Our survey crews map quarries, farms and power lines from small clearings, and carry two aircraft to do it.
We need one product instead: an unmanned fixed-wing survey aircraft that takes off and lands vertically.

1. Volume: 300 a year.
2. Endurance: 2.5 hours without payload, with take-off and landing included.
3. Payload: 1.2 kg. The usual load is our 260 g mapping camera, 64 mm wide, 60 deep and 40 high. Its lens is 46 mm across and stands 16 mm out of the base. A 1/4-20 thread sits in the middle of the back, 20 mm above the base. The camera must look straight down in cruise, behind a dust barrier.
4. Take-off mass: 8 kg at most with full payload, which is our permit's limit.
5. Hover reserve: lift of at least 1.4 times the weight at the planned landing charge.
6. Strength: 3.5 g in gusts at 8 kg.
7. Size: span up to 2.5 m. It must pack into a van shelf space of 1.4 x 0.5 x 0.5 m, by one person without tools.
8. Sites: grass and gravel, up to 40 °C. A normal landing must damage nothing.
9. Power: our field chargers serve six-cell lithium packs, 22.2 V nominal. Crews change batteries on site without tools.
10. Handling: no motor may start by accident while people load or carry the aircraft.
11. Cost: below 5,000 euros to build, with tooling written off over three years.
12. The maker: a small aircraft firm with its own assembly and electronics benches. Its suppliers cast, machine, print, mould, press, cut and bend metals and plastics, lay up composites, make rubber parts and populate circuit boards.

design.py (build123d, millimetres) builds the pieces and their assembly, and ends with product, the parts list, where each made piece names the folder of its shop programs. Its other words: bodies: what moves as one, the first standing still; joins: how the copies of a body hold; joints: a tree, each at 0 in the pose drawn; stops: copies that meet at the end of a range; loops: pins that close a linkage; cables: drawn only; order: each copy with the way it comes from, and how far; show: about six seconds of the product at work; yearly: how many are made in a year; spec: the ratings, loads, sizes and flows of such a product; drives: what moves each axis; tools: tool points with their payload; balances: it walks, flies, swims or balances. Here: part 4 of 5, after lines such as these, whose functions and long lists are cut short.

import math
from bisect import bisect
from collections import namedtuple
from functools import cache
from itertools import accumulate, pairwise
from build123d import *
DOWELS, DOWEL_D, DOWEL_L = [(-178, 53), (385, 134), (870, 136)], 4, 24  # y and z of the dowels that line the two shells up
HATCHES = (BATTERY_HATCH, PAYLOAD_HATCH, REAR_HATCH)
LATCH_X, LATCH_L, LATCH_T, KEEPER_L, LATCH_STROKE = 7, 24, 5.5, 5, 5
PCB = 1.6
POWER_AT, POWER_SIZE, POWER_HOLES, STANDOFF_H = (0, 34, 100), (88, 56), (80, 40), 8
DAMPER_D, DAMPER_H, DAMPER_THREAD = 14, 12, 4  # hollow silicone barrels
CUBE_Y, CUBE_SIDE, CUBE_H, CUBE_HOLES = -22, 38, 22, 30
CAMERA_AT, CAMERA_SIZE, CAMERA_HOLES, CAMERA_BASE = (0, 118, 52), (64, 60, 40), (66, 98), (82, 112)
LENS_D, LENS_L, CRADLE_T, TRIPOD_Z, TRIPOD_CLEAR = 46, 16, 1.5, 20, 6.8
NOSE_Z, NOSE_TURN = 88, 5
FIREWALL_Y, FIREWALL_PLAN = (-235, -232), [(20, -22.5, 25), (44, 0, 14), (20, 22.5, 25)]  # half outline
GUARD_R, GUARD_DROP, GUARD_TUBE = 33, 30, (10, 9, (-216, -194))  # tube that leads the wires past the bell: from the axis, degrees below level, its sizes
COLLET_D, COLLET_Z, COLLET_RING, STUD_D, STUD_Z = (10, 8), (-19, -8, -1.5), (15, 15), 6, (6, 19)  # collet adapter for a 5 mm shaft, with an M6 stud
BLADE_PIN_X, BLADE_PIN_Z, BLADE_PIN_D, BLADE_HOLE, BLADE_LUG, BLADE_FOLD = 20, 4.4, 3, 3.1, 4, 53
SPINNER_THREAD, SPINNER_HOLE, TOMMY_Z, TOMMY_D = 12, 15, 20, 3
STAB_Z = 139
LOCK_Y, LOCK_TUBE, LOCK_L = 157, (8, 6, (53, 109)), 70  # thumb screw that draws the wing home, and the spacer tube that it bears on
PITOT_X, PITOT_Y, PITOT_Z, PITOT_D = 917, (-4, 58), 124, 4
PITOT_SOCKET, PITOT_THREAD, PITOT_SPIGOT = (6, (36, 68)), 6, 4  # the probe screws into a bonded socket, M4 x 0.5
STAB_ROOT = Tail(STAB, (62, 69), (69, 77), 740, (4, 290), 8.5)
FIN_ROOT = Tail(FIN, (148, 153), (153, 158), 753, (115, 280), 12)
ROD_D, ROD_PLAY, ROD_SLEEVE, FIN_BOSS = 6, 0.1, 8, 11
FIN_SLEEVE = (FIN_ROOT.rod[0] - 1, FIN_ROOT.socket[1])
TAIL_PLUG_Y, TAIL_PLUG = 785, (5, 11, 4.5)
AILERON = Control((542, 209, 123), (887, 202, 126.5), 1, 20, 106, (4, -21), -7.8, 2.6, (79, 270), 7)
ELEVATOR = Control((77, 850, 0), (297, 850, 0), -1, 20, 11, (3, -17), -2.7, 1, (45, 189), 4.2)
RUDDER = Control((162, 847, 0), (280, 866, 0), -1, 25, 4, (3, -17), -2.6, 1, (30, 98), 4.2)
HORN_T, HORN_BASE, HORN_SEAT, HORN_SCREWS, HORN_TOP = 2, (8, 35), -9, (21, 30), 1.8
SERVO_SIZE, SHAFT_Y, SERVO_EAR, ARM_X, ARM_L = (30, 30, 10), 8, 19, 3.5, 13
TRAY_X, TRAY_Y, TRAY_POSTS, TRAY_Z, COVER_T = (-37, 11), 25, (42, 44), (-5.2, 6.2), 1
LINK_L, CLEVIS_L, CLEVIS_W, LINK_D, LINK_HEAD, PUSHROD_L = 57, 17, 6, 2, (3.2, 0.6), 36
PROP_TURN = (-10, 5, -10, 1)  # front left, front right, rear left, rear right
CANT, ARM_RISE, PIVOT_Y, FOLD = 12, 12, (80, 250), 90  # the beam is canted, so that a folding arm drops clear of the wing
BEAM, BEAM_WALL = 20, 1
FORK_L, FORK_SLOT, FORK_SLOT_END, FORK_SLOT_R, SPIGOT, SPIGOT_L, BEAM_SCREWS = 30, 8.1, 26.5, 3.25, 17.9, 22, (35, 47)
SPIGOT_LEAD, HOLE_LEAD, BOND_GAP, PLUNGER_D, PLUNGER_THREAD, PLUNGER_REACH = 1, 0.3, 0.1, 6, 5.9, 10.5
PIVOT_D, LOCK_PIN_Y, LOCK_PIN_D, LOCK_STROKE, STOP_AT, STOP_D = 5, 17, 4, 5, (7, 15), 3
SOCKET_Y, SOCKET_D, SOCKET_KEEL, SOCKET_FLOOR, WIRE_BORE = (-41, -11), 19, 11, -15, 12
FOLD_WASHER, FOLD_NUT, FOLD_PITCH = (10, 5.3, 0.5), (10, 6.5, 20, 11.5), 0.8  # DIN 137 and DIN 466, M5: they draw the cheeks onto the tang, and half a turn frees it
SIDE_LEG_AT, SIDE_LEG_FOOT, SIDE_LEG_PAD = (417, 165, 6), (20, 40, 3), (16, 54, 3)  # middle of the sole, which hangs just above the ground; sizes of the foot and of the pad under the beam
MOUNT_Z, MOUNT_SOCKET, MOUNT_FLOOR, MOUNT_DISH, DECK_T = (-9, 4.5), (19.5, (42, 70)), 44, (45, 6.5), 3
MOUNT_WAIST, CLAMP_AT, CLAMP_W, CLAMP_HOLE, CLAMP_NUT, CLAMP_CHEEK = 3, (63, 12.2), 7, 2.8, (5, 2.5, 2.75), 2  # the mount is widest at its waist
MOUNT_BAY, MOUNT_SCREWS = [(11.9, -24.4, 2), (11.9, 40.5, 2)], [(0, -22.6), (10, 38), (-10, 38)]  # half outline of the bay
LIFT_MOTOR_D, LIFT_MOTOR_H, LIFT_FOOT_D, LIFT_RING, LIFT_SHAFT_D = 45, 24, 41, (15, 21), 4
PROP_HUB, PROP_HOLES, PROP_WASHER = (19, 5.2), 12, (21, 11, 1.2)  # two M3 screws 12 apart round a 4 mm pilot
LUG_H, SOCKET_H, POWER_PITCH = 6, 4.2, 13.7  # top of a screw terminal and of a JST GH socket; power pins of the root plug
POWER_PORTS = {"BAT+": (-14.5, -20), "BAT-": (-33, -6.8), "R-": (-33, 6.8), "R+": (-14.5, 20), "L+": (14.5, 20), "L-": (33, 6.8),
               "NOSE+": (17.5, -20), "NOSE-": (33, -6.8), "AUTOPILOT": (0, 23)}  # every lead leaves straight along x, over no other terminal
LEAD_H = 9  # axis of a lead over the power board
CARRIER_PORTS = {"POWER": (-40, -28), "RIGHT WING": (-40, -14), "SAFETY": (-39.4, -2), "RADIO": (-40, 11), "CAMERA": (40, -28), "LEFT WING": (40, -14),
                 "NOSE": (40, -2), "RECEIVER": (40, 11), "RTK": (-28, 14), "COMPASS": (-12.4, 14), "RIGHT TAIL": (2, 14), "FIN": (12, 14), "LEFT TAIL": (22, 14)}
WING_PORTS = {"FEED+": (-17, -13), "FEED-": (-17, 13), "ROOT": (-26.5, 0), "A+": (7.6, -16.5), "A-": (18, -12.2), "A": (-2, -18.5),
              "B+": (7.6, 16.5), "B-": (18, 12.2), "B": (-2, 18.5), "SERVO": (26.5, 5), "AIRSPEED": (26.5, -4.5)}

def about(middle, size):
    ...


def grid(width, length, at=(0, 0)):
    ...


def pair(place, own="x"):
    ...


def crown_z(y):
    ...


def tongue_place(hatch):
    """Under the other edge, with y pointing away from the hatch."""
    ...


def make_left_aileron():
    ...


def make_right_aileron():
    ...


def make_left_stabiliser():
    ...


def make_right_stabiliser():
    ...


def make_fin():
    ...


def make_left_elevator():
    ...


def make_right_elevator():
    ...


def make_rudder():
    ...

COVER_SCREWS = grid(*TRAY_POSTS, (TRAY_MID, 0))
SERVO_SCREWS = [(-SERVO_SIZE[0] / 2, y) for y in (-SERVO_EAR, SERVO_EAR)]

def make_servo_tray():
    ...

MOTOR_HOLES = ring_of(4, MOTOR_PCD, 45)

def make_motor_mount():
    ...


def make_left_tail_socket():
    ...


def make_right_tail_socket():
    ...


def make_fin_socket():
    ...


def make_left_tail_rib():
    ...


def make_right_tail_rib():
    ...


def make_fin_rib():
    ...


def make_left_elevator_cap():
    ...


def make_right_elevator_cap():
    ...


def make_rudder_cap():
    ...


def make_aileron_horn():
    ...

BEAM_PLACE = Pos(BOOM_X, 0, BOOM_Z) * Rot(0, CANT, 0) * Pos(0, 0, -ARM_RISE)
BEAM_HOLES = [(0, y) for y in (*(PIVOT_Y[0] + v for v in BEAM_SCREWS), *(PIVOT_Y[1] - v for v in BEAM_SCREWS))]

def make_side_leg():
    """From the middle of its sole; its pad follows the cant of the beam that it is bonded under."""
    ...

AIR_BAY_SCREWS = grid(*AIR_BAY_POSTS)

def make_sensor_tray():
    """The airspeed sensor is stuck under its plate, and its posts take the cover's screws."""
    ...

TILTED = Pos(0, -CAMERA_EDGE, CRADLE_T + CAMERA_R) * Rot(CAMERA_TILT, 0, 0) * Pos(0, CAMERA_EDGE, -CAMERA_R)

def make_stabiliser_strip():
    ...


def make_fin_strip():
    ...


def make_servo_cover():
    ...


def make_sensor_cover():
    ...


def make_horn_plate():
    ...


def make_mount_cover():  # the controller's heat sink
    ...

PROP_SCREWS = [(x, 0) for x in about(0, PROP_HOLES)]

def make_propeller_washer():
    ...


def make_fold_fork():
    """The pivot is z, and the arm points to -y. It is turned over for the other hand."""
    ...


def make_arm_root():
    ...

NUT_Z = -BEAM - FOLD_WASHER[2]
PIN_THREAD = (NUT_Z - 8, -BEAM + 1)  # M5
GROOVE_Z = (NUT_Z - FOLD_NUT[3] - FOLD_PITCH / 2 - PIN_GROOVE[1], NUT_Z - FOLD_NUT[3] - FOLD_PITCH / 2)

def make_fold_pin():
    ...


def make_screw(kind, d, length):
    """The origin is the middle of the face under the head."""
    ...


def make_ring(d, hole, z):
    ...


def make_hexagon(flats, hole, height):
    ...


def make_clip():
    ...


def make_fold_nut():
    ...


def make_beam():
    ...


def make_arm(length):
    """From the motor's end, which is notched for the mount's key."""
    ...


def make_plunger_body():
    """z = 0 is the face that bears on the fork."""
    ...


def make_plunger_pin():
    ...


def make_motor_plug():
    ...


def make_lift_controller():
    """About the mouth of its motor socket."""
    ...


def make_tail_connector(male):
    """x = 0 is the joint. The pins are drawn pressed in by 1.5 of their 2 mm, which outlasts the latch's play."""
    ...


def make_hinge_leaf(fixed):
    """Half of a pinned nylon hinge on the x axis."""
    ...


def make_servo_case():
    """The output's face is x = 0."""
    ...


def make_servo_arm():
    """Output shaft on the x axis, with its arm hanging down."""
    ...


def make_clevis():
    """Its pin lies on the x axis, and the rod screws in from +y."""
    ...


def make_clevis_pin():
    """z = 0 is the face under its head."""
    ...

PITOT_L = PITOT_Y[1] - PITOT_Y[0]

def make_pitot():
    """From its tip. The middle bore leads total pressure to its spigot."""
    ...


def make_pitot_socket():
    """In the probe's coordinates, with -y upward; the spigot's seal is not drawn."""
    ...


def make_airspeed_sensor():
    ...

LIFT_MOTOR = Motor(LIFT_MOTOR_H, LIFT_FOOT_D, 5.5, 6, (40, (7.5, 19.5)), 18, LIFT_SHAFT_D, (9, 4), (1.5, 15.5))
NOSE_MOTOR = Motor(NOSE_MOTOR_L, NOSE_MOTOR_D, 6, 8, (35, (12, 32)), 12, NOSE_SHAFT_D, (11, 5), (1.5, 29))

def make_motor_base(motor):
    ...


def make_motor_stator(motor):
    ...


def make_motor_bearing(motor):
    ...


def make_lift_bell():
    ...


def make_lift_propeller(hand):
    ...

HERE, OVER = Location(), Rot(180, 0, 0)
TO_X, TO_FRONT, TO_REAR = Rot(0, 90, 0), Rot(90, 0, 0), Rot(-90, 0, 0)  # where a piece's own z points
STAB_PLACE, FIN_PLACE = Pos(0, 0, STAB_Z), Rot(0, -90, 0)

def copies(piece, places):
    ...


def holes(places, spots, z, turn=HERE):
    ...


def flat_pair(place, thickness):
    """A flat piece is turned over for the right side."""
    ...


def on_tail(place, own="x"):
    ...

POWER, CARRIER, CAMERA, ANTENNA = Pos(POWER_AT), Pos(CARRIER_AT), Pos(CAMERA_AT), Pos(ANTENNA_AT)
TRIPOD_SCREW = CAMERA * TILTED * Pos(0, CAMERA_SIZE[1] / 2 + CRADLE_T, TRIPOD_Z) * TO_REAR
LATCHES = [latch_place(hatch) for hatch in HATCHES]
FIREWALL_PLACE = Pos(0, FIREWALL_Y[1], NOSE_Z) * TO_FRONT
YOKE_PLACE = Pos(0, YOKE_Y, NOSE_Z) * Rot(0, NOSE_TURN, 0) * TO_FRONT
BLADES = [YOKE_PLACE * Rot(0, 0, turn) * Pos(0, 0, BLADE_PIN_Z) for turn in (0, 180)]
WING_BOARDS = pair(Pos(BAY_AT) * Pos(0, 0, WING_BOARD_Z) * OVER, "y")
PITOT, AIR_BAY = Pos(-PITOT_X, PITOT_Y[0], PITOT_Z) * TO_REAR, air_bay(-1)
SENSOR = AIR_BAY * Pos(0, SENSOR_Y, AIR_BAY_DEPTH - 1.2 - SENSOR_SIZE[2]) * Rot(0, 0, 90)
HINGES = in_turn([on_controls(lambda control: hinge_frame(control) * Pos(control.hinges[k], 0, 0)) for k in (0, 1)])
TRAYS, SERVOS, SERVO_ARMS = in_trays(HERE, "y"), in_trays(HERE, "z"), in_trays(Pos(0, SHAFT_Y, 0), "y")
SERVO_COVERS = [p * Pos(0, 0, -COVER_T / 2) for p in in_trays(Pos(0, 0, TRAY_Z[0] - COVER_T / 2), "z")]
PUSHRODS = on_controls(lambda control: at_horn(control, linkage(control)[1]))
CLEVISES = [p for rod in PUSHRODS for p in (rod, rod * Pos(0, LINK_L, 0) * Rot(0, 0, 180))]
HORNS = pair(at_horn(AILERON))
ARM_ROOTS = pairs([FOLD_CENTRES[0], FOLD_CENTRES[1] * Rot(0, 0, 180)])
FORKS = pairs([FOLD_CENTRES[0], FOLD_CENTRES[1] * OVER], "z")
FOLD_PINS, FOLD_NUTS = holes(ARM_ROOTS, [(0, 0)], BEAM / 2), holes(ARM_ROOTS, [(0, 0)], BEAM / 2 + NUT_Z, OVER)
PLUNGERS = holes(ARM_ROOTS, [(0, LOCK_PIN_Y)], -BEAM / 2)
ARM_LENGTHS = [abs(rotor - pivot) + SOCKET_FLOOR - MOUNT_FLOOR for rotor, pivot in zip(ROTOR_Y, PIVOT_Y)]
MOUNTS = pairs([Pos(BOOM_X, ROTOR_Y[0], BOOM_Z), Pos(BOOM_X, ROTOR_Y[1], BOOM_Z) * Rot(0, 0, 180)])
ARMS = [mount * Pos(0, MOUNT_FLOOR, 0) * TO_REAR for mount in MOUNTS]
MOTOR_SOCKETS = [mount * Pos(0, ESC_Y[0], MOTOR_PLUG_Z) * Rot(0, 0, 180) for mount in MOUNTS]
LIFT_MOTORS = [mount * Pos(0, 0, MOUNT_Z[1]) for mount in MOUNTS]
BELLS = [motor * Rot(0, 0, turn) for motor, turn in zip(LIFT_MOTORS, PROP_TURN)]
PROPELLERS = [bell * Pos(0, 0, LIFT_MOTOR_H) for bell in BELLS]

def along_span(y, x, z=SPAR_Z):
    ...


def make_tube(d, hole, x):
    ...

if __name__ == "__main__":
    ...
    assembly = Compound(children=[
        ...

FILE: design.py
        AIR_BAY * make_sensor_tray(),  # Sensor tray-1
        AIR_BAY * Pos(0, 0, -COVER_T) * make_sensor_cover(),  # Sensor cover-1
        *copies(make_screw("tapping", 2.2, 6.5), holes([AIR_BAY], AIR_BAY_SCREWS, -COVER_T, OVER)),  # Sensor cover screw
        SENSOR * make_airspeed_sensor(),  # Airspeed sensor-1
        PITOT * make_pitot_socket(),  # Pitot socket-1
        PITOT * make_pitot(),  # Pitot tube-1
        HERE * make_left_aileron(),  # Left aileron-1
        HERE * make_right_aileron(),  # Right aileron-1
        *copies(make_aileron_horn(), HORNS),  # Aileron horn
        *copies(make_horn_plate(), holes(HORNS, [(0, 0)], HORN_TOP)),  # Horn plate
        *copies(make_screw("tapping", 2.2, 6.5), holes(HORNS, [(0, y) for y in HORN_SCREWS], HORN_TOP + COVER_T)),  # Horn screw
        *copies(make_hinge_leaf(True), HINGES[:4]),  # Aileron hinge fork
        *copies(make_hinge_leaf(False), HINGES[:4]),  # Aileron hinge leaf
        *copies(make_hinge_leaf(True), HINGES[4:]),  # Tail hinge fork
        *copies(make_hinge_leaf(False), HINGES[4:]),  # Tail hinge leaf
        *copies(make_servo_tray(), TRAYS),  # Servo tray
        *copies(make_servo_case(), SERVOS),  # Servo case
        *copies(make_servo_arm(), SERVO_ARMS),  # Servo output
        *copies(make_screw("tapping", 2.2, 6.5), holes(TRAYS, SERVO_SCREWS, -1, OVER)),  # Servo screw
        *copies(make_servo_cover(), SERVO_COVERS),  # Servo cover
        *copies(make_screw("tapping", 2.2, 6.5), holes(TRAYS, COVER_SCREWS, TRAY_Z[0] - COVER_T, OVER)),  # Servo cover screw
        *copies(make_ring(LINK_D, 0, (-PUSHROD_L, 0)), [p * Pos(0, (LINK_L - PUSHROD_L) / 2, 0) * TO_FRONT for p in PUSHRODS]),  # Pushrod
        *copies(make_clevis(), CLEVISES),  # Clevis
        *copies(make_hexagon(4, LINK_D, 1.6), [p * Pos(0, CLEVIS_L, 0) * TO_REAR for p in CLEVISES]),  # Pushrod nut
        *copies(make_clevis_pin(), [p * Pos(CLEVIS_W / 2, y, 0) * TO_X for p in PUSHRODS for y in (0, LINK_L)]),  # Clevis pin
        STAB_PLACE * make_left_tail_socket(),  # Left tail socket-1
        STAB_PLACE * make_right_tail_socket(),  # Right tail socket-1
        FIN_PLACE * make_fin_socket(),  # Fin socket-1
        along_span(STAB_ROOT.rod_y, -STAB_ROOT.socket[1], STAB_Z) * make_tube(ROD_SLEEVE, ROD_D + ROD_PLAY, about(0, 2 * STAB_ROOT.socket[1])),  # Tail sleeve-1
        Pos(0, FIN_ROOT.rod_y, FIN_SLEEVE[0]) * make_tube(ROD_SLEEVE, ROD_D + ROD_PLAY, FIN_SLEEVE),  # Fin sleeve-1

        *copies(make_tail_connector(False), on_tail(lambda tail: Pos(tail.rib[0], TAIL_PLUG_Y, 0), "y")),  # Tail socket contact
        *copies(make_tail_connector(True), on_tail(lambda tail: Pos(tail.rib[0], TAIL_PLUG_Y, 0), "y")),  # Tail plug
        STAB_PLACE * make_left_tail_rib(),  # Left tail rib-1
        STAB_PLACE * make_right_tail_rib(),  # Right tail rib-1
        FIN_PLACE * make_fin_rib(),  # Fin rib-1
        STAB_PLACE * make_left_stabiliser(),  # Left stabiliser-1
        STAB_PLACE * make_right_stabiliser(),  # Right stabiliser-1
        FIN_PLACE * make_fin(),  # Fin-1
        *copies(make_tube(ROD_D, ROD_D - 2, STAB_ROOT.rod), pair(along_span(STAB_ROOT.rod_y, STAB_ROOT.rod[0], STAB_Z))),  # Stabiliser rod
        FIN_PLACE * along_span(FIN_ROOT.rod_y, FIN_ROOT.rod[0], 0) * make_tube(ROD_D, ROD_D - 2, FIN_ROOT.rod),  # Fin rod-1
        *copies(make_stabiliser_strip(), flat_pair(STAB_PLACE * Pos(0, STAB_ROOT.rod_y + ROD_D / 2, 0) * TO_FRONT, ROD_D)),  # Stabiliser strip
        FIN_PLACE * Pos(0, FIN_ROOT.rod_y + ROD_D / 2, 0) * TO_FRONT * make_fin_strip(),  # Fin strip-1
        STAB_PLACE * make_left_elevator(),  # Left elevator-1
        STAB_PLACE * make_right_elevator(),  # Right elevator-1
        FIN_PLACE * make_rudder(),  # Rudder-1
        STAB_PLACE * make_left_elevator_cap(),  # Left elevator cap-1
        STAB_PLACE * make_right_elevator_cap(),  # Right elevator cap-1
        FIN_PLACE * make_rudder_cap(),  # Rudder cap-1
        *copies(make_beam(), pair(BEAM_PLACE)),  # Boom beam
        *copies(make_side_leg(), pair(Pos(SIDE_LEG_AT), "y")),  # Side leg
        *copies(make_screw("cap", 3, 25), holes(pair(BEAM_PLACE), BEAM_HOLES, -BEAM / 2, OVER)),  # Beam screw
        *copies(make_fold_fork(), FORKS),  # Fold fork
        *copies(make_ring(STOP_D, 0, (0, BEAM)), holes(FORKS, [STOP_AT], -BEAM / 2)),  # Fold stop
        *copies(make_fold_pin(), FOLD_PINS),  # Fold pin
        *copies(make_ring(*FOLD_WASHER[:2], (0, FOLD_WASHER[2])), holes(FOLD_PINS, [(0, 0)], NUT_Z)),  # Fold washer
        *copies(make_fold_nut(), FOLD_NUTS),  # Fold nut
        *copies(make_clip(), holes(FOLD_PINS, [(0, 0)], GROOVE_Z[1] - 0.6)),  # Fold clip
        *copies(make_plunger_body(), PLUNGERS),  # Plunger body
        *copies(make_plunger_pin(), PLUNGERS),  # Plunger pin
        *copies(make_arm_root(), ARM_ROOTS),  # Arm root
        *copies(make_tube(WIRE_BORE, WIRE_BORE - 2, (SOCKET_FLOOR, SOCKET_Y[1])), [p * Pos(0, SOCKET_FLOOR, ARM_RISE) * TO_REAR for p in ARM_ROOTS]),  # Wire sleeve
        *copies(make_arm(ARM_LENGTHS[0]), ARMS[:2]),  # Front arm
        *copies(make_arm(ARM_LENGTHS[1]), ARMS[2:]),  # Rear arm
        *copies(make_motor_mount(), MOUNTS),  # Motor mount
        *copies(make_screw("cap", 2.5, 12), [p * Pos(-CLAMP_W / 2, *CLAMP_AT) * Rot(0, -90, 0) for p in MOUNTS]),  # Clamp screw
        *copies(make_hexagon(*CLAMP_NUT), [p * Pos(CLAMP_W / 2, *CLAMP_AT) * TO_X for p in MOUNTS]),  # Clamp nut
        *copies(make_mount_cover(), holes(MOUNTS, [(0, 0)], MOUNT_Z[0] - COVER_T)),  # Mount cover
        *copies(make_screw("tapping", 2.2, 6.5), holes(MOUNTS, MOUNT_SCREWS, MOUNT_Z[0] - COVER_T, OVER)),  # Mount cover screw
        *copies(make_lift_controller(), MOTOR_SOCKETS),  # Lift controller
        *copies(make_motor_plug(), MOTOR_SOCKETS),  # Motor plug
        *copies(make_motor_base(LIFT_MOTOR), LIFT_MOTORS),  # Lift motor base
        *copies(make_motor_stator(LIFT_MOTOR), LIFT_MOTORS),  # Lift motor stator
        *copies(make_motor_bearing(LIFT_MOTOR), [p * Pos(0, 0, z) for p in LIFT_MOTORS for z in LIFT_MOTOR.seats]),  # Lift motor bearing
        *copies(make_lift_bell(), BELLS),  # Lift motor rotor
        *copies(make_ring(LIFT_MOTOR_D, LIFT_MOTOR_D - 2, LIFT_RING), BELLS),  # Lift motor ring
        *copies(make_screw("button", 3, 8), holes(LIFT_MOTORS, MOTOR_HOLES, -DECK_T, OVER) + holes([FIREWALL_PLACE], MOTOR_HOLES, FIREWALL_Y[1] - FIREWALL_Y[0])),  # Motor screw
        *copies(make_lift_propeller(-1), [PROPELLERS[0], PROPELLERS[3]]),  # Clockwise propeller
        *copies(make_lift_propeller(1), PROPELLERS[1:3]),  # Anticlockwise propeller
        *copies(make_propeller_washer(), holes(PROPELLERS, [(0, 0)], PROP_HUB[1])),  # Propeller washer
        *copies(make_screw("button", 3, 10), holes(PROPELLERS, PROP_SCREWS, PROP_HUB[1] + PROP_WASHER[2])),  # Propeller screw
    ])


# ---------------------------------------------------------------- The product

def point(place, *at):
    return [round(v, 3) for v in (place * Pos(*at)).position]


def way(place, *along):
    return [round(v, 5) for v in (place * Pos(*along)).position - place.position]


def named(name, k, count=1):
    """The copies of a piece that belong to the k-th of several like units."""
    return [f"{name}-{k * count + i + 1}" for i in range(count)]


def put(copies, come=None, travel=30, **more):
    step = {"put": [copies] if isinstance(copies, str) else list(copies), **more}
    return {**step, "from": list(come), "travel": travel} if come else step


def made(material, finish, *names):
    return {name: {"folder": name.lower().replace(" ", "_"), "material": material, "finish": finish} for name in names}


def bought(name, grams, finish, material, *threads):
    return {"bought": name, "grams": grams, "finish": finish, "material": material, **({"threads": list(threads)} if threads else {})}


def thread(d, pitch, start, end, male=False):
    return {"male": male, "d": d, "pitch": pitch, "from": list(start), "to": list(end)}


def tapped(spots, z):
    return [thread(3, 0.5, (x, y, z[0]), (x, y, z[1])) for x, y in spots]


def carbon(name, grams):
    return bought(f"carbon {name}", grams, "#17181a plastic", "carbon fibre")


UP, DOWN, LEFT, RIGHT, FORE, AFT = (0, 0, 1), (0, 0, -1), (1, 0, 0), (-1, 0, 0), (0, -1, 0), (0, 1, 0)
WHITE, BLACK, DARK = "#eeeff3 plastic", "black plastic", "#1d1d22 paint"
LIFT_NAME, NOSE_NAME = "brushless outrunner motor 4012, 480 rpm/V, 22.2 V 870 W", "brushless outrunner motor 3520, 480 rpm/V, 22.2 V 850 W"
SERVO_NAME, LATCH_NAME = "digital wing servo 10 mm, metal gears 300:1, 5 V 0.45 N m", "spring hatch latch 24 mm"
PLUNGER_NAME, COLLET_NAME = "spring index plunger M6, pin 4, with locking patch", "collet propeller adapter for a 5 mm shaft, M6, with knurled drive ring"
PITOT_NAME, SPRUNG_NAME = "pitot-static probe 4 mm that screws into its socket", "3-pole spring-pin connector, gold, 3 mm pitch, 2 mm stroke, 3 A"
SOCKET_NAME, SLEEVE_LAY = "D-sub 7W2 socket with 100 A power contacts and float bushes", "wrapped at 0 and 45 degrees"

pieces = {
    **made("foam", WHITE, "Left shell", "Right shell", "Battery hatch", "Power lid", "Payload hatch", "Rear hatch", "Left wing", "Right wing", "Left aileron",
           "Right aileron", "Left stabiliser", "Right stabiliser", "Fin", "Left elevator", "Right elevator", "Rudder", "Left inner panel", "Right inner panel",
           "Left outer panel", "Right outer panel", "Stabiliser strip", "Fin strip"),
    **made("foam", BLACK, "Payload rim", "Rear rim", "Landing pad"),
    **made("PA6-GF30", BLACK, "Left fuselage rib", "Right fuselage rib", "Left wing rib", "Right wing rib", "Motor mount"),
    **made("PA12", BLACK, "Left tail socket", "Right tail socket", "Fin socket", "Left tail rib", "Right tail rib", "Fin rib", "Left elevator cap", "Right elevator cap",
           "Rudder cap", "Aileron horn", "Left hard point", "Right hard point", "Side leg", "Nose ring", "Window frame", "Sensor tray", "Terminal guard"),
    **made("plywood", "plywood", "Battery tray", "Battery stop", "Power shelf", "Avionics shelf", "Camera base", "Antenna plate"),
    **made("phenolic laminate", BLACK, "Firewall", "Side frame"),
    **made("ABS", BLACK, "Servo tray", "Wiring tray", "Servo cover", "Wiring cover", "Sensor cover", "Window ring"),
    **made("ABS", WHITE, "Horn plate"),
    **made("acrylic", "clear", "Window"),
    **made("aluminium 5052-H32", "black anodised aluminium", "Camera cradle", "Camera bracket", "Mount cover"),
    **made("aluminium 5052-H32", "aluminium", "Propeller washer"),
    **made("aluminium 7075-T6", "black anodised aluminium", "Fold fork", "Arm root"),
    **made("aluminium 6061-T6", "aluminium", "Yoke", "Spinner"),
    **made("stainless steel 420", "stainless steel", "Fold pin"),  # hardened, for an arm that is pushed hard against its stop
    **made("FR4", BLACK, "Power board", "Carrier board", "Wing board"),
    **{name: {"bought": "TAPPING 2.2x6.5", "finish": "blackened steel"}
       for name in ("Plug screw", "Wiring cover screw", "Servo screw", "Servo cover screw", "Mount cover screw", "Sensor cover screw", "Window screw")},
    **{name: {"bought": size} for name, size in {
        "Horn screw": "TAPPING 2.2x6.5", "Wing board screw": "TAPPING 2.2x6.5", "Shelf screw": "ISO7380 M3x6", "Board screw": "ISO7380 M3x5", "Motor screw": "ISO7380 M3x8",
        "Propeller screw": "ISO7380 M3x10", "Beam screw": "ISO4762 M3x25", "Clamp screw": "ISO4762 M2.5x12", "Clamp nut": "ISO10511 M2.5",
        "Beam insert": "INSERT M3x5", "Wing lock insert": "INSERT M4x6", "Blade screw": "ISO4762 M3x18", "Blade nut": "ISO10511 M3",
        "Guard screw": "ISO7380 M3x6", "Cradle nut": "CLINCH M3", "Fold washer": "DIN137 M5", "Fold nut": "DIN466 M5",
        "Fold clip": "DIN6799 3.2", "Pushrod": "ROD M2x36", "Pushrod nut": "ISO4032 M2", "Magnet": "MAGNET 6x2", "Index magnet": "MAGNET 4x2"}.items()},
    "Fold stop": bought("hardened dowel pin ISO 8734 3 x 20", 1.1, "stainless steel", "stainless steel"),
    "Clevis pin": bought("headed hinge pin 2 x 6, plain shank, knurled under its head only", 0.2, "brass", "brass"),
    "Propeller adapter": bought(COLLET_NAME, 4, "aluminium", "aluminium", thread(STUD_D, 1, (0, 0, STUD_Z[0]), (0, 0, STUD_Z[1]), True)),
    "Collet ring": bought(COLLET_NAME, 4, "aluminium", "aluminium"),
    "Index sensor": bought("Hall switch 5 V, for propeller parking", 0.1, BLACK, "ABS"), "Lead guard": bought("glass-fibre tube 10 x 9 x 22", 0.6, BLACK, "FR4"),
    "Front cross tube": carbon("tube 16 x 13 x 840", 89), "Rear cross tube": carbon("tube 12 x 10 x 846", 45),
    "Front sleeve": carbon(f"tube 18 x 16.2 x 361, {SLEEVE_LAY}", 27), "Rear sleeve": carbon(f"tube 14 x 12.2 x 313, {SLEEVE_LAY}", 18),
    "Outer spar": carbon("tube 16.1 x 14.6 x 337", 19), "Tail sleeve": carbon("tube 8 x 6.1 x 138", 4), "Fin sleeve": carbon("tube 8 x 6.1 x 39", 1.2),
    "Stabiliser rod": carbon("tube 6 x 4 x 286", 7), "Fin rod": carbon("tube 6 x 4 x 165", 4), "Tail stiffener": carbon("tube 5 x 3.5 x 380", 6),
    "Lock tube": carbon("tube 8 x 6 x 56", 2), "Seam dowel": bought("beech dowel 4 x 24", 0.2, "beech", "beech"),
    "Boom beam": carbon("square tube 20 x 20 x 1 x 110, drilled", 13), "Front arm": carbon("tube 15 x 13 x 331, notched", 23), "Rear arm": carbon("tube 15 x 13 x 178, notched", 12),
    "Lift motor base": bought(LIFT_NAME, 20, DARK, "aluminium", *tapped(MOTOR_HOLES, (0, LIFT_MOTOR.base))),
    "Lift motor stator": bought(LIFT_NAME, 64, "copper", "copper"),
    "Lift motor bearing": bought(LIFT_NAME, 1, "steel", "steel"),
    "Lift motor rotor": bought(LIFT_NAME, 37, "#2a2b36 paint", "aluminium", *tapped(PROP_SCREWS, (LIFT_MOTOR_H, LIFT_MOTOR_H - 3.4))),
    "Lift motor ring": bought(LIFT_NAME, 8, "chrome", "steel"),
    "Nose motor base": bought(NOSE_NAME, 28, DARK, "aluminium", *tapped(MOTOR_HOLES, (0, NOSE_MOTOR.base))),
    "Nose motor stator": bought(NOSE_NAME, 104, "copper", "copper"),
    "Nose motor bearing": bought(NOSE_NAME, 2, "steel", "steel"),
    "Nose motor rotor": bought(NOSE_NAME, 82, DARK, "steel"),
    "Clockwise propeller": bought("carbon propeller 15 x 5 clockwise", 22, "#15141a plastic", "carbon fibre"),
    "Anticlockwise propeller": bought("carbon propeller 15 x 5 anticlockwise", 22, "#15141a plastic", "carbon fibre"),
    "Nose blade": bought("folding propeller blade 13 x 8, 6 mm root", 9, "#15141a plastic", "carbon fibre"),
    "Lift controller": bought("brushless speed controller 6S 40 A, 60 A burst, with an MR60 motor socket", 17, "#20242c plastic", "FR4"),
    "Motor plug": bought("MR60 three-pole motor plug 30 A, 60 A burst, 3.5 mm bullets", 5, "#f0b21a plastic", "PA6"),
    "Nose controller": bought("brushless speed controller 6S 60 A with propeller parking", 48, "#8c1c1c paint", "aluminium"),
    "Servo case": bought(SERVO_NAME, 20, "#2b2f3a plastic", "PA6"),
    "Servo output": bought(SERVO_NAME, 2, "white plastic", "PA6"),
    "Clevis": bought("nylon clevis M2", 0.4, BLACK, "PA6", thread(2, 0.4, (0, CLEVIS_L, 0), (0, 9, 0))),
    "Aileron hinge fork": bought("pinned nylon hinge 5 mm, black", 0.4, BLACK, "PA6"), "Aileron hinge leaf": bought("pinned nylon hinge 5 mm, black", 0.3, BLACK, "PA6"),
    "Tail hinge fork": bought("pinned nylon hinge 5 mm, white", 0.4, WHITE, "PA6"), "Tail hinge leaf": bought("pinned nylon hinge 5 mm, white", 0.3, WHITE, "PA6"),
    "Plunger body": bought(PLUNGER_NAME, 4, "stainless steel", "stainless steel", thread(PLUNGER_D, 1, (0, 0, 0), (0, 0, PLUNGER_THREAD), True)),
    "Plunger pin": bought(PLUNGER_NAME, 3, BLACK, "stainless steel"),
    "Latch housing": bought(LATCH_NAME, 2, WHITE, "PA6"), "Latch bolt": bought(LATCH_NAME, 1, "#77736e paint", "steel"),
    "Latch keeper": bought("keeper for hatch latch", 0.4, WHITE, "PA6"),
    "Wing lock screw": bought("knurled thumb screw M4x70 with locking patch", 10, "stainless steel", "stainless steel", thread(4, 0.7, (0, 0, 12 - LOCK_L), (0, 0, -LOCK_L), True)),
    "Camera screw": bought("camera thumb screw 1/4-20", 6, "stainless steel", "stainless steel", thread(6.35, 1.27, (0, 0, 0), (0, 0, -7), True)),
    "Standoff": bought("aluminium spacer M3x8, tapped through", 0.4, "aluminium", "aluminium", *tapped([(0, 0)], (0, STANDOFF_H))),
    **{name: bought(f"hollow vibration damper 14 x 12, 40 Shore A, {rate} N/mm, M3 both ends", grams, "black rubber", "silicone", *tapped([(0, 0)], (0, DAMPER_THREAD)),
                    *tapped([(0, 0)], (DAMPER_H, DAMPER_H - DAMPER_THREAD))) for name, rate, grams in (("Damper", 1, 1.5), ("Payload damper", 3.7, 1.9))},
    "Cable tie": bought("cable tie 2.5 mm", 0.2, BLACK, "PA6"),
    "Battery": bought("lithium-ion battery pack 6S5P 21700, 22.2 V 25 Ah, with 250 A protection, fuse and thermistor", 2360, "#27754f plastic", "PVC"),
    "Battery strap": bought("hook and loop strap 20 mm", 5, BLACK, "fabric"),
    "Main socket": bought("QS8 connector 150 A, 300 A peak, shrouded pins", 20, BLACK, "PA6"), "Main plug": bought("QS8-S connector 150 A, 300 A peak, anti-spark sleeves", 20, BLACK, "PA6"),
    "Root socket": bought(SOCKET_NAME, 9, "steel", "steel"), "Float bush": bought(SOCKET_NAME, 0.1, "steel", "steel"),
    "Root plug": bought("D-sub 7W2 plug with 100 A power contacts and a flared shell", 9, "steel", "steel"),
    "Tail socket contact": bought(f"pad half of a {SPRUNG_NAME}", 0.4, BLACK, "PA6"), "Tail plug": bought(f"pin half of a {SPRUNG_NAME}", 0.6, BLACK, "PA6"),
    "Autopilot": bought("autopilot cube 5 V 2.5 W, 80-pin DF17, with gyros and barometer", 35, "#2f3136 paint", "aluminium", *tapped(grid(CUBE_HOLES, CUBE_HOLES), (0, 6))),
    "Radio module": bought("telemetry radio 900 MHz 5 V 1 W", 14, DARK, "aluminium"), "Receiver": bought("radio-control receiver 2.4 GHz 5 V with built-in antenna", 6, BLACK, "ABS"),
    "Radio antenna": bought("adhesive strip antenna 900 MHz", 2, BLACK, "FR4"), "Cable clip": bought("adhesive cable clip 9 mm", 0.2, BLACK, "PA6"),
    "Satellite puck": bought("GNSS receiver with compass 5 V", 33, BLACK, "ABS"), "RTK module": bought("RTK GNSS module with patch antenna 5 V", 24, "#d9d4c4 plastic", "FR4"),
    "Camera": bought("mapping camera 24 MP with 25 mm lens, 5 V 4 W", 260, DARK, "aluminium",
                     thread(6.35, 1.27, (0, CAMERA_SIZE[1] / 2, TRIPOD_Z), (0, CAMERA_SIZE[1] / 2 - 7, TRIPOD_Z))),
    "Safety switch": bought("safety push switch 10 mm, 3.3 V", 3, BLACK, "PA6"), "Vent grommet": bought("rubber grommet 9 x 6", 0.5, "black rubber", "rubber EPDM"),
    "Wire sleeve": bought("rubber cable sleeve 12 x 10 x 4", 0.2, "black rubber", "rubber EPDM"),
    "Airspeed sensor": bought("CAN differential airspeed sensor 5 V", 6, BLACK, "ABS"),
    "Pitot tube": bought(PITOT_NAME, 2, DARK, "aluminium", thread(PITOT_D, 0.5, (0, 0, PITOT_L - PITOT_THREAD), (0, 0, PITOT_L), True)),
    "Pitot socket": bought(PITOT_NAME, 2, DARK, "aluminium", thread(PITOT_D, 0.5, (0, 0, PITOT_L - PITOT_THREAD), (0, 0, PITOT_L))),
}
pieces["Spinner"]["threads"] = [thread(STUD_D, 1, (0, 0, 0), (0, 0, SPINNER_THREAD))]
pieces["Fold pin"]["threads"] = [thread(PIVOT_D, FOLD_PITCH, *((0, 0, z) for z in PIN_THREAD), True)]
pieces["Fold fork"]["threads"] = [thread(6, 1, (0, LOCK_PIN_Y, z * BEAM / 2), (0, LOCK_PIN_Y, z * FORK_SLOT / 2)) for z in (-1, 1)]

bodies, joins, joints, stops, loops, drives, order = {"frame": ["Left shell-1", "Right shell-1"]}, [], [], [], [], [], []
SIDES, CORNERS = ("Left", "Right"), ("front left", "front right", "rear left", "rear right")
SURFACES = ("left aileron", "right aileron", "left elevator", "right elevator", "rudder")
SHELLS = ("Left shell-1", "Right shell-1")


def join(how, first, *others):
    joins.extend([first, other, how] for other in others)


def joint(name, kind, on, copies, place, at, axis, **more):
    bodies[name] = copies
    joints.append({"name": name, "type": kind, "on": on, "moves": name, "at": point(place, *at), "axis": way(place, *axis), **more})


def group(name, *steps):
    order.append({"group": name, "steps": list(steps)})
    return "@" + name


def control_steps(k, surface, fixed, flap_steps):
    """Hinges, servo and linkage of one control surface."""
    name, control, tray = SURFACES[k], (AILERON, AILERON, ELEVATOR, ELEVATOR, RUDDER)[k], TRAYS[k]
    kind, n = ("Aileron", k) if k < 2 else ("Tail", k - 2)
    forks, leaves = named(f"{kind} hinge fork", n, 2), named(f"{kind} hinge leaf", n, 2)
    (case,), (output,), (rod,) = (named(piece, k) for piece in ("Servo case", "Servo output", "Pushrod"))
    clevises, pins, nuts = (named(piece, k, 2) for piece in ("Clevis", "Clevis pin", "Pushrod nut"))
    joint(name, "hinge", "frame", [c for step in flap_steps for c in step["put"]] + leaves, HINGES[2 * k], (0, 0, 0), (1, 0, 0), range=[-control.swing, control.swing])
    joint(f"{name} servo", "hinge", "frame", [output], SERVO_ARMS[k], (0, 0, 0), (1, 0, 0))
    joint(f"{name} pushrod", "hinge", f"{name} servo", [rod, *nuts, *clevises, *pins], PUSHRODS[k], (0, 0, 0), (1, 0, 0))
    loops.append({"between": [f"{name} pushrod", name], "at": point(PUSHRODS[k], 0, LINK_L, 0), "axis": way(PUSHRODS[k], 1, 0, 0)})
    lever = math.hypot(*control.hole) / ARM_L
    drives.append({"joint": name, "by": [case, output], "rated": round(0.2 * lever, 2), "peak": round(0.45 * lever, 2), "speed": round(430 / lever)})
    join("glue", fixed, *forks, *named("Servo tray", k))
    join("glue", surface, *leaves)
    for clevis, pin in zip(clevises, pins):
        join("press", pin, clevis)
    below, above = way(tray, 0, 0, -1), way(HINGES[2 * k], 0, 0, 1)
    link = group(f"{name} pushrod", put(rod), *(put(copy, way(PUSHRODS[k], 0, end, 0), 12) for both in (nuts, clevises) for copy, end in zip(both, (-1, 1))))
    return [*(put(hinge, [-v for v in above]) for hinge in zip(forks, leaves)), put(group(name, *flap_steps), above, 50), put(named("Servo tray", k), below),
            put([case, output], below), put(named("Servo screw", k, 2), below), put(named("Servo cover", k), below), put(named("Servo cover screw", k, 4), below),
            put(link, way(PUSHRODS[k], 0, 0, -1)), put(pins, way(PUSHRODS[k], 1, 0, 0), 10)]


def arm_steps(k):
    """One folding arm with its lift drive."""
    corner, root, one = CORNERS[k], ARM_ROOTS[k], lambda name: f"{name}-{k + 1}"
    tube = f"{'Front' if k < 2 else 'Rear'} arm-{k % 2 + 1}"
    motor = [one("Lift motor base"), one("Lift motor stator"), *named("Lift motor bearing", k, 2)]
    bell = [one("Lift motor rotor"), one("Lift motor ring")]
    fittings = [one("Motor mount"), one("Mount cover"), one("Lift controller"), one("Motor plug"), one("Clamp screw"), one("Clamp nut"), *named("Mount cover screw", k, 3), *named("Motor screw", k, 4)]
    joint(f"{corner} lock", "slide", "frame", [one("Plunger pin")], PLUNGERS[k], (0, 0, 0), (0, 0, -1), range=[0, LOCK_STROKE], holds_by=[one("Plunger pin"), one("Plunger body")])
    joint(f"{corner} clamp", "screw", "frame", [one("Fold nut")], FOLD_NUTS[k], (0, 0, 0), (0, 0, 1), range=[0, 180], pitch=FOLD_PITCH)
    parked = {f"{corner} rotor": (45, -45)[k % 2] - PROP_TURN[k]} if k > 1 else {}  # a rear propeller is turned askew, to pass under the aileron
    joint(f"{corner} arm", "hinge", "frame", [one("Arm root"), one("Wire sleeve"), tube, *fittings, *motor], FORKS[k], (0, 0, 0), (0, 0, 1), range=[0, FOLD],
          after={f"{corner} clamp": 180, f"{corner} lock": LOCK_STROKE, **parked}, holds_by=[one("Plunger pin"), one("Arm root")])
    joint(f"{corner} rotor", "hinge", f"{corner} arm", [*bell, PROPELLER_COPIES[k], one("Propeller washer"), *named("Propeller screw", k, 2)], BELLS[k], (0, 0, 0), (0, 0, 1))
    stops.extend({"joint": f"{corner} arm", "at": at, "between": [one("Arm root"), one("Fold stop")]} for at in (0, FOLD))
    stops.extend({"joint": f"{corner} lock", "at": at, "between": [one("Plunger pin"), one("Plunger body")]} for at in (0, LOCK_STROKE))
    stops.extend({"joint": f"{corner} clamp", "at": at, "between": [one("Fold nut"), one(other)]} for at, other in ((0, "Fold washer"), (180, "Fold clip")))
    drives.append({"joint": f"{corner} rotor", "by": [one("Lift motor stator"), one("Lift motor rotor")], "rated": 0.5, "peak": 0.79, "speed": 48500})  # at the controller's 40 A
    join("glue", one("Arm root"), tube, one("Wire sleeve"))  # in a jig that holds the tube's notch plumb
    join("clamp", tube, one("Motor mount"))
    join("glue", one("Lift controller"), one("Mount cover"))  # heat-conducting tape
    join("press", one("Motor plug"), one("Lift controller"))  # held by its sprung contacts, and pulled by hand
    join("press", one("Fold stop"), one("Fold fork"))
    join("press", one("Fold pin"), one("Fold fork"))
    join("glue", one("Fold fork"), f"Boom beam-{k % 2 + 1}")
    outward, axis, across_arm = way(root, 0, -1, 0), way(root, 0, 0, 1), way(MOUNTS[k], 1, 0, 0)
    # The motor's plug goes sideways through the deck, hangs out of the bay on its leads, and is mated there before the cover is swung shut
    cover = group(f"{corner} controller", put(one("Mount cover")), put(one("Lift controller"), UP), put(one("Motor plug"), way(MOUNTS[k], 0, -1, 0), 10))
    drive = group(f"{corner} drive", put(one("Motor mount")), put(motor + bell, UP), put(named("Motor screw", k, 4), DOWN), put(cover, DOWN), put(named("Mount cover screw", k, 3), DOWN))
    arm = group(f"{corner} arm", put(one("Arm root")), put(one("Wire sleeve"), outward, 35), put(tube, outward), put(drive, outward), put(one("Clamp nut"), across_arm, 10), put(one("Clamp screw"), [-v for v in across_arm], 15))
    below = [-v for v in axis]
    return [put(one("Fold fork"), outward), put(one("Fold stop"), axis), put(arm, outward, 40), put(one("Fold pin"), axis, 40), put(one("Fold washer"), below, 20), put(one("Fold nut"), below, 20),
            put(one("Fold clip"), way(root, -1, 0, 0), 10), put([one("Plunger body"), one("Plunger pin")], below)]


def wing_group(k):
    side, one, out, inward = SIDES[k], lambda name: f"{name}-{k + 1}", (LEFT, RIGHT)[k], (RIGHT, LEFT)[k]
    wing, rib, hard_point, aileron, *panels = (f"{side} {name}-1" for name in ("wing", "wing rib", "hard point", "aileron", "inner panel", "outer panel"))
    under_beam = way(pair(BEAM_PLACE)[k], 0, 0, -1)
    join("glue", wing, rib, hard_point, *panels, *map(one, ("Front sleeve", "Rear sleeve", "Outer spar", "Wiring tray")))
    clips = [one("Cable clip"), f"Cable clip-{k + 3}"]
    join("glue", wing, *clips)
    for carrier in (rib, hard_point):
        join("glue", carrier, one("Front sleeve"), one("Rear sleeve"))
    join("glue", one("Outer spar"), one("Front sleeve"))
    join("press", hard_point, *named("Beam insert", k, 4))  # knurled inserts, melted in
    join("press", rib, one("Wing lock insert"))  # likewise melted in
    join("glue", aileron, one("Aileron horn"))
    spars = group(f"{side} spars", put(hard_point), put(named("Beam insert", k, 4), under_beam, 10), put([one("Front sleeve"), one("Rear sleeve")], inward, 70), put(one("Outer spar"), out, 60))
    root = group(f"{side} root", put(rib), put(one("Wing lock insert"), out, 10), put(one("Root plug"), inward), put(named("Plug screw", k + 2, 2), inward))
    horn_up = way(HORNS[k], 0, 0, 1)
    control = control_steps(k, aileron, wing, [put(aileron), put(one("Aileron horn"), [-v for v in horn_up]), put(one("Horn plate"), horn_up), put(named("Horn screw", k, 2), horn_up)])
    join("glue", one("Boom beam"), one("Side leg"))
    boom = group(f"{side} boom", put(one("Boom beam")), put(one("Side leg"), under_beam), *arm_steps(k), *arm_steps(k + 2))
    under_bay = way(AIR_BAY, 0, 0, -1)
    air_data = [put("Sensor tray-1", under_bay), put("Airspeed sensor-1", under_bay), put("Sensor cover-1", under_bay), put(named("Sensor cover screw", 0, 4), under_bay)]
    closing = [air_data[0], put(["Pitot socket-1", "Pitot tube-1"], DOWN), put(panels, DOWN), *air_data[1:]] if k else [put(panels, DOWN)]
    return group(f"{side} wing", put(wing), put(spars, DOWN, 50), put(root, inward), *closing, put(one("Wiring tray"), DOWN),
                 put(one("Wing board"), DOWN), put(named("Wing board screw", k, 4), DOWN), *control, put(boom, under_beam, 50), put(named("Beam screw", k, 4), under_beam),
                 put(clips, DOWN), put(one("Wiring cover"), DOWN), put(named("Wiring cover screw", k, 4), DOWN))  # last, once the arms' ring lugs are screwed to the board


TAIL_SOCKETS, TAIL_OUT = ("Left tail socket-1", "Right tail socket-1", "Fin socket-1"), (LEFT, RIGHT, UP)


def tail_group(k):
    fixed, rib, rod, strip, surface, cap = ([f"{SIDES[k]} stabiliser-1", f"{SIDES[k]} tail rib-1", f"Stabiliser rod-{k + 1}", f"Stabiliser strip-{k + 1}", f"{SIDES[k]} elevator-1", f"{SIDES[k]} elevator cap-1"]
                                            if k < 2 else ["Fin-1", "Fin rib-1", "Fin rod-1", "Fin strip-1", "Rudder-1", "Rudder cap-1"])
    below, inward = (DOWN, DOWN, LEFT)[k], [-v for v in TAIL_OUT[k]]
    join("glue", fixed, rib, rod, strip)
    join("glue", rib, rod, f"Tail plug-{k + 1}")
    join("glue", surface, cap)
    join("glue", TAIL_SOCKETS[k], f"Tail socket contact-{k + 1}", SHELLS[k % 2])
    join("snap", rib, TAIL_SOCKETS[k])  # let go by pressing the socket's paddle
    control = control_steps(k + 2, surface, fixed, [put(surface), put(cap, inward, 20)])
    return group(fixed[:-2], put(fixed), put(rod, below), put(strip, below), put(rib, inward, 90), put(f"Tail plug-{k + 1}", inward, 10), *control)


PROPELLER_COPIES = ("Clockwise propeller-1", "Anticlockwise propeller-1", "Anticlockwise propeller-2", "Clockwise propeller-2")
HATCH_COPIES, HATCH_SEATS = ("Battery hatch-1", "Payload hatch-1", "Rear hatch-1"), (SHELLS, named("Payload rim", 0, 2), named("Rear rim", 0, 2))
NOSE_FIXED = ["Nose motor base-1", "Nose motor stator-1", *named("Nose motor bearing", 0, 2)]
COLLET, INDEX_MAGNETS, END_STOPS = ["Propeller adapter-1", "Collet ring-1"], named("Index magnet", 0, 2), named("Battery stop", 0, 2)
SEAM_DOWELS, CRADLE_NUTS = named("Seam dowel", 0, len(DOWELS)), named("Cradle nut", 0, 2)

joint("nose propeller", "hinge", "frame", ["Nose motor rotor-1", *COLLET, "Yoke-1", *INDEX_MAGNETS, "Spinner-1", *named("Blade screw", 0, 2), *named("Blade nut", 0, 2)],
      YOKE_PLACE, (0, 0, 0), (0, 0, 1))
drives.append({"joint": "nose propeller", "by": ["Nose motor stator-1", "Nose motor rotor-1"], "rated": 0.55, "peak": 0.9, "speed": 54000})
for k in (0, 1):
    joint(f"nose blade {k + 1}", "hinge", "nose propeller", named("Nose blade", k), BLADES[k], (BLADE_PIN_X, 0, 0), (0, 1, 0), range=[0, BLADE_FOLD], holds_by="load")
    stops.extend({"joint": f"nose blade {k + 1}", "at": at, "between": [*named("Nose blade", k), other]} for at, other in ((0, "Yoke-1"), (BLADE_FOLD, SHELLS[k])))
    join("glue", SHELLS[k], f"{SIDES[k]} fuselage rib-1", f"Side frame-{k + 1}", f"Tail stiffener-{k + 1}", f"Payload rim-{k + 1}", f"Rear rim-{k + 1}", f"Landing pad-{k + 2}",
         "Firewall-1", "Nose ring-1", "Battery tray-1", "Avionics shelf-1", "Camera base-1", "Antenna plate-1", "Window frame-1", "Landing pad-1", "Tail sleeve-1",
         "Vent grommet-1", *named("Latch keeper", 0, 3), *SEAM_DOWELS)
    join("glue", f"Side frame-{k + 1}", "Power shelf-1", *END_STOPS)
    join("tie", f"Cable tie-{k + 1}", "Terminal guard-2")
    join("glue", SHELLS[k], "Nose controller-1")  # hook and loop tape
    join("glue", f"Lock tube-{k + 1}", f"{SIDES[k]} fuselage rib-1", SHELLS[k])
    join("glue", TAIL_SOCKETS[k], "Tail sleeve-1")
    join("magnet", f"Magnet-{k + 1}", f"Magnet-{k + 3}")
    join("tie", f"Battery strap-{k + 1}", "Battery-1", "Battery tray-1")  # closed by its hooks and loops
for k, hatch in enumerate(HATCH_COPIES):
    name, latch = hatch[:-2].lower() + " latch", [f"Latch bolt-{k + 1}", f"Latch housing-{k + 1}"]
    joint(name, "slide", "frame", latch[:1], LATCHES[k], (0, 0, -3), (0, -1, 0), range=[0, LATCH_STROKE])
    stops.extend({"joint": name, "at": at, "between": latch} for at in (0, LATCH_STROKE))
    join("glue", hatch, latch[1])
    join("rests", hatch, *HATCH_SEATS[k])  # held down by its tongue and bolt, and lifted off with the bolt drawn
join("glue", *SHELLS)
join("glue", "Right shell-1", "Lead guard-1", "Radio antenna-1", "Fin socket-1", "Magnet-1", "Magnet-2")
join("glue", "Battery tray-1", *END_STOPS)
join("glue", "Yoke-1", *INDEX_MAGNETS)
join("glue", "Nose ring-1", "Index sensor-1")
join("clamp", "Propeller adapter-1", "Nose motor rotor-1")
join("rests", "Main socket-1", "Right shell-1")  # the pair lies on its ledge between four stiff leads, and is lifted out to be pulled apart with both hands
join("press", "Main plug-1", "Main socket-1")  # held by its sprung contacts, and pulled by hand

join("glue", "Power lid-1", "Magnet-3", "Magnet-4", "Safety switch-1")
join("glue", "Carrier board-1", "Radio module-1", "Receiver-1")  # double-sided foam tape
join("glue", "Antenna plate-1", "Satellite puck-1", "RTK module-1")  # double-sided foam tape
join("glue", "Right wing-1", "Sensor tray-1", "Pitot socket-1")
join("glue", "Sensor tray-1", "Airspeed sensor-1")  # double-sided tape
join("glue", "Fin socket-1", "Fin sleeve-1")
join("press", "Camera cradle-1", *CRADLE_NUTS)

wings, tails = [wing_group(k) for k in (0, 1)], [tail_group(k) for k in range(3)]
power_shelf = group("power shelf", put("Power shelf-1"), put(named("Standoff", 0, 4), UP), put(named("Shelf screw", 0, 4), DOWN))
avionics_shelf = group("avionics shelf", put("Avionics shelf-1"), put(named("Damper", 0, 4), UP), put(named("Shelf screw", 1, 4), DOWN))
cradle = group("cradle", put("Camera cradle-1"), put(CRADLE_NUTS, DOWN, 10))
camera_mount = group("camera mount", put("Camera base-1"), put(named("Payload damper", 0, 4), UP), put(named("Shelf screw", 2, 4), DOWN), put(cradle, UP), put(named("Board screw", 1, 4), UP))
tray = group("battery tray", put("Battery tray-1"), put(END_STOPS, UP, 10))
# The waxed cross tubes are the jig: the chassis is bonded on them, and both shells and both ribs are slid home over them before their glue sets
chassis = group("chassis", put("Side frame-2"), put(tray, LEFT, 10), put(power_shelf, LEFT, 10), put("Side frame-1", LEFT, 10), put(["Front cross tube-1", "Rear cross tube-1"], LEFT, 500))
right_half = group("right half", put("Right shell-1"), put(["Tail stiffener-2", "Lead guard-1", "Radio antenna-1", *SEAM_DOWELS], LEFT, 90))
left_half = group("left half", put("Left shell-1"), put("Tail stiffener-1", RIGHT, 70))
power = group("power", put("Power board-1"), put(named("Terminal guard", 0, 2), UP))
avionics = group("avionics", put("Carrier board-1"), put(["Autopilot-1", "Radio module-1", "Receiver-1"], UP), put(named("Board screw", 2, 4), DOWN))
propeller = group("folding propeller", put("Yoke-1"), put(INDEX_MAGNETS, AFT, 5), put(named("Nose blade", 0, 2), AFT),
                  *(put(named(name, k), way(BLADES[k], 0, side, 0), 20) for k in (0, 1) for name, side in (("Blade screw", 1), ("Blade nut", -1))))
ring = group("nose ring", put("Nose ring-1"), put("Index sensor-1", FORE, 5))
main_pair = group("main plug", put("Main socket-1"), put("Main plug-1", FORE, 15))
lid = group("power lid", put("Power lid-1"), put(["Magnet-3", "Magnet-4"], DOWN, 10), put("Safety switch-1", UP))
hatches = [group(name[:-2], put(name), put([f"Latch housing-{k + 1}", f"Latch bolt-{k + 1}"], UP)) for k, name in enumerate(HATCH_COPIES)]
order += [
    put(chassis), put(right_half, RIGHT, 440), put(camera_mount, path=[[0, 0, 25], [0, 170, 0], [150, 0, 0]]),
    put(["Firewall-1", "Antenna plate-1", "Vent grommet-1", "Landing pad-1"], LEFT, 80), put(avionics_shelf, LEFT, 90), put(left_half, LEFT, 440),
    put("Window frame-1", DOWN), put("Window-1", DOWN), put("Window ring-1", DOWN), put(named("Window screw", 0, 4), DOWN),
    put(["Landing pad-2", "Landing pad-3"], DOWN), put([*HATCH_SEATS[1], *HATCH_SEATS[2], "Magnet-1", "Magnet-2"], UP), put("Tail sleeve-1", LEFT, 145),
    *(step for k in (0, 1) for step in (put(f"Lock tube-{k + 1}", TAIL_OUT[k], 60), put(f"{SIDES[k]} fuselage rib-1", TAIL_OUT[k], 330),
                                        put([f"Root socket-{k + 1}", *named("Float bush", k, 2)], TAIL_OUT[k]), put(named("Plug screw", k, 2), TAIL_OUT[k]))),
    *(step for k in range(3) for step in (put(TAIL_SOCKETS[k], TAIL_OUT[k], 45), put(f"Tail socket contact-{k + 1}", TAIL_OUT[k], 10))), put("Fin sleeve-1", UP, 45),
    put(NOSE_FIXED + ["Nose motor rotor-1"], path=[[0, 64, 0], [0, 0, 80]]), put(named("Motor screw", 4, 4), FORE), put(COLLET, FORE),
    put(ring, FORE, 50), put("Nose controller-1", UP, 80), put(power, path=[[0, 0, 2], [0, -90, 0], [0, 0, 50]]), put(named("Guard screw", 0, 4), UP, 50), put(named("Cable tie", 0, 2), in_place="tied"),
    put(avionics, UP, 70), put(named("Board screw", 0, 4), UP, 70), put(["Satellite puck-1", "RTK module-1"], UP, 50),
    put("Camera-1", path=[way(CAMERA * TILTED, 0, 0, LENS_L + 1), [0, 20, 0], [0, 0, 90]]), put("Camera bracket-1", UP, 100), put(named("Board screw", 6, 2), UP, 100),
    put("Camera screw-1", path=[way(TRIPOD_SCREW, 0, 0, 8), [0, -0.1, 80]]),
    *(step for k in (0, 1) for step in (put(wings[k], TAIL_OUT[k], 330), put(f"Wing lock screw-{k + 1}", TAIL_OUT[1 - k], 72))),
    *(put(tails[k], TAIL_OUT[k], 80) for k in range(3)),
    put("Battery-1", UP, 100), put(named("Battery strap", 0, 2), in_place="tied"), put(main_pair, UP, 60), put(lid, UP),
    *(put(hatches[k], way(tongue_place(hatch), 0, -1, 0.4), 40, turn={"at": [0, hatch.y[1 - hatch.latch], crown_z(hatch.y[1 - hatch.latch])], "axis": way(tongue_place(hatch), -1, 0, 0), "angle": 15})
      for k, hatch in enumerate(HATCHES)),
    put(named("Latch keeper", 0, 3), UP, 10),  # bonded last, over the shot bolts, which line them up
    put(propeller, FORE), put("Spinner-1", FORE),
    put(PROPELLER_COPIES, UP), put(named("Propeller washer", 0, 4), UP), put(named("Propeller screw", 0, 8), UP)]

# ---------------------------------------------------------------- Wiring
# A lead of several cores is drawn as one round cable, without its ring lug or plug

def rounded(radius, body, corners):
    """Points along a line of rounded corners."""
    corners = [Vector(*c) for c in corners]
    ways = [(b - a).normalized() for a, b in zip(corners, corners[1:])]
    spots = [(corners[0], ways[0])]
    for corner, before, after in zip(corners[1:], ways, ways[1:]):
        half = math.radians(before.get_angle(after)) / 2
        crest = [(corner + (after - before).normalized() * radius * (1 / math.cos(half) - 1), (before + after).normalized())] if half > 0.4 else []
        spots += [(corner - before * radius * math.tan(half), before), *crest, (corner + after * radius * math.tan(half), after)]
    spots.append((corners[-1], ways[-1]))
    kept = [spot for spot, following in pairwise(spots) if (following[0] - spot[0]).length > 0.5] + spots[-1:]
    return [[body, [round(v, 2) for v in at], [round(v, 3) for v in along]] for at, along in kept]


def lead(d, colour, *corners, body="frame", beyond=None, bend=3.1):
    """beyond: a body and the corners on it, past a free span. bend: the radius, in diameters."""
    through = rounded(bend * d, body, corners) + (rounded(bend * d, *beyond) if beyond else [])
    return {"d": d, "finish": f"{colour} rubber", "through": through}


def on_side(k, *corners):
    return [((x, -x)[k], y, z) for x, y, z in corners]


def port(board, ports, name, height):
    return point(board, *ports[name], PCB + height)


def lug(name):
    return port(POWER, POWER_PORTS, name, LUG_H)


def from_lug(name):
    """Out of a terminal of the power board, onto the level of its guard's saddle."""
    x, y, _ = lug(name)
    return lug(name), (x + math.copysign(12, x), y, POWER_AT[2] + PCB + LEAD_H)


def turning(name, x):
    """From a terminal along x, as far as the corner where the lead turns."""
    _, y, z = from_lug(name)[1]
    return *from_lug(name), (x, y, z)


def rising(board, ports, name, z):
    """Out of an upright socket."""
    x, y, _ = start = port(board, ports, name, SOCKET_H)
    return start, (x, y, z)


def from_carrier(name, z):
    return rising(CARRIER, CARRIER_PORTS, name, z)


def from_wing_board(k, name, out):
    """Out of a socket at the board's edge, which faces along out."""
    mouth = Vector(*port(WING_BOARDS[k], WING_PORTS, name, SOCKET_H / 2)) + Vector(*on_side(k, out)[0]).normalized() * 2
    return tuple(mouth), tuple(mouth + Vector(*on_side(k, out)[0]))


def past_bell(y, out=0, aside=0, r=GUARD_R):
    """A place in or near the lead guard, on the right of the nose motor."""
    return point(Pos(0, y, NOSE_Z) * Rot(0, -GUARD_DROP, 0), -r - out, 0, aside)
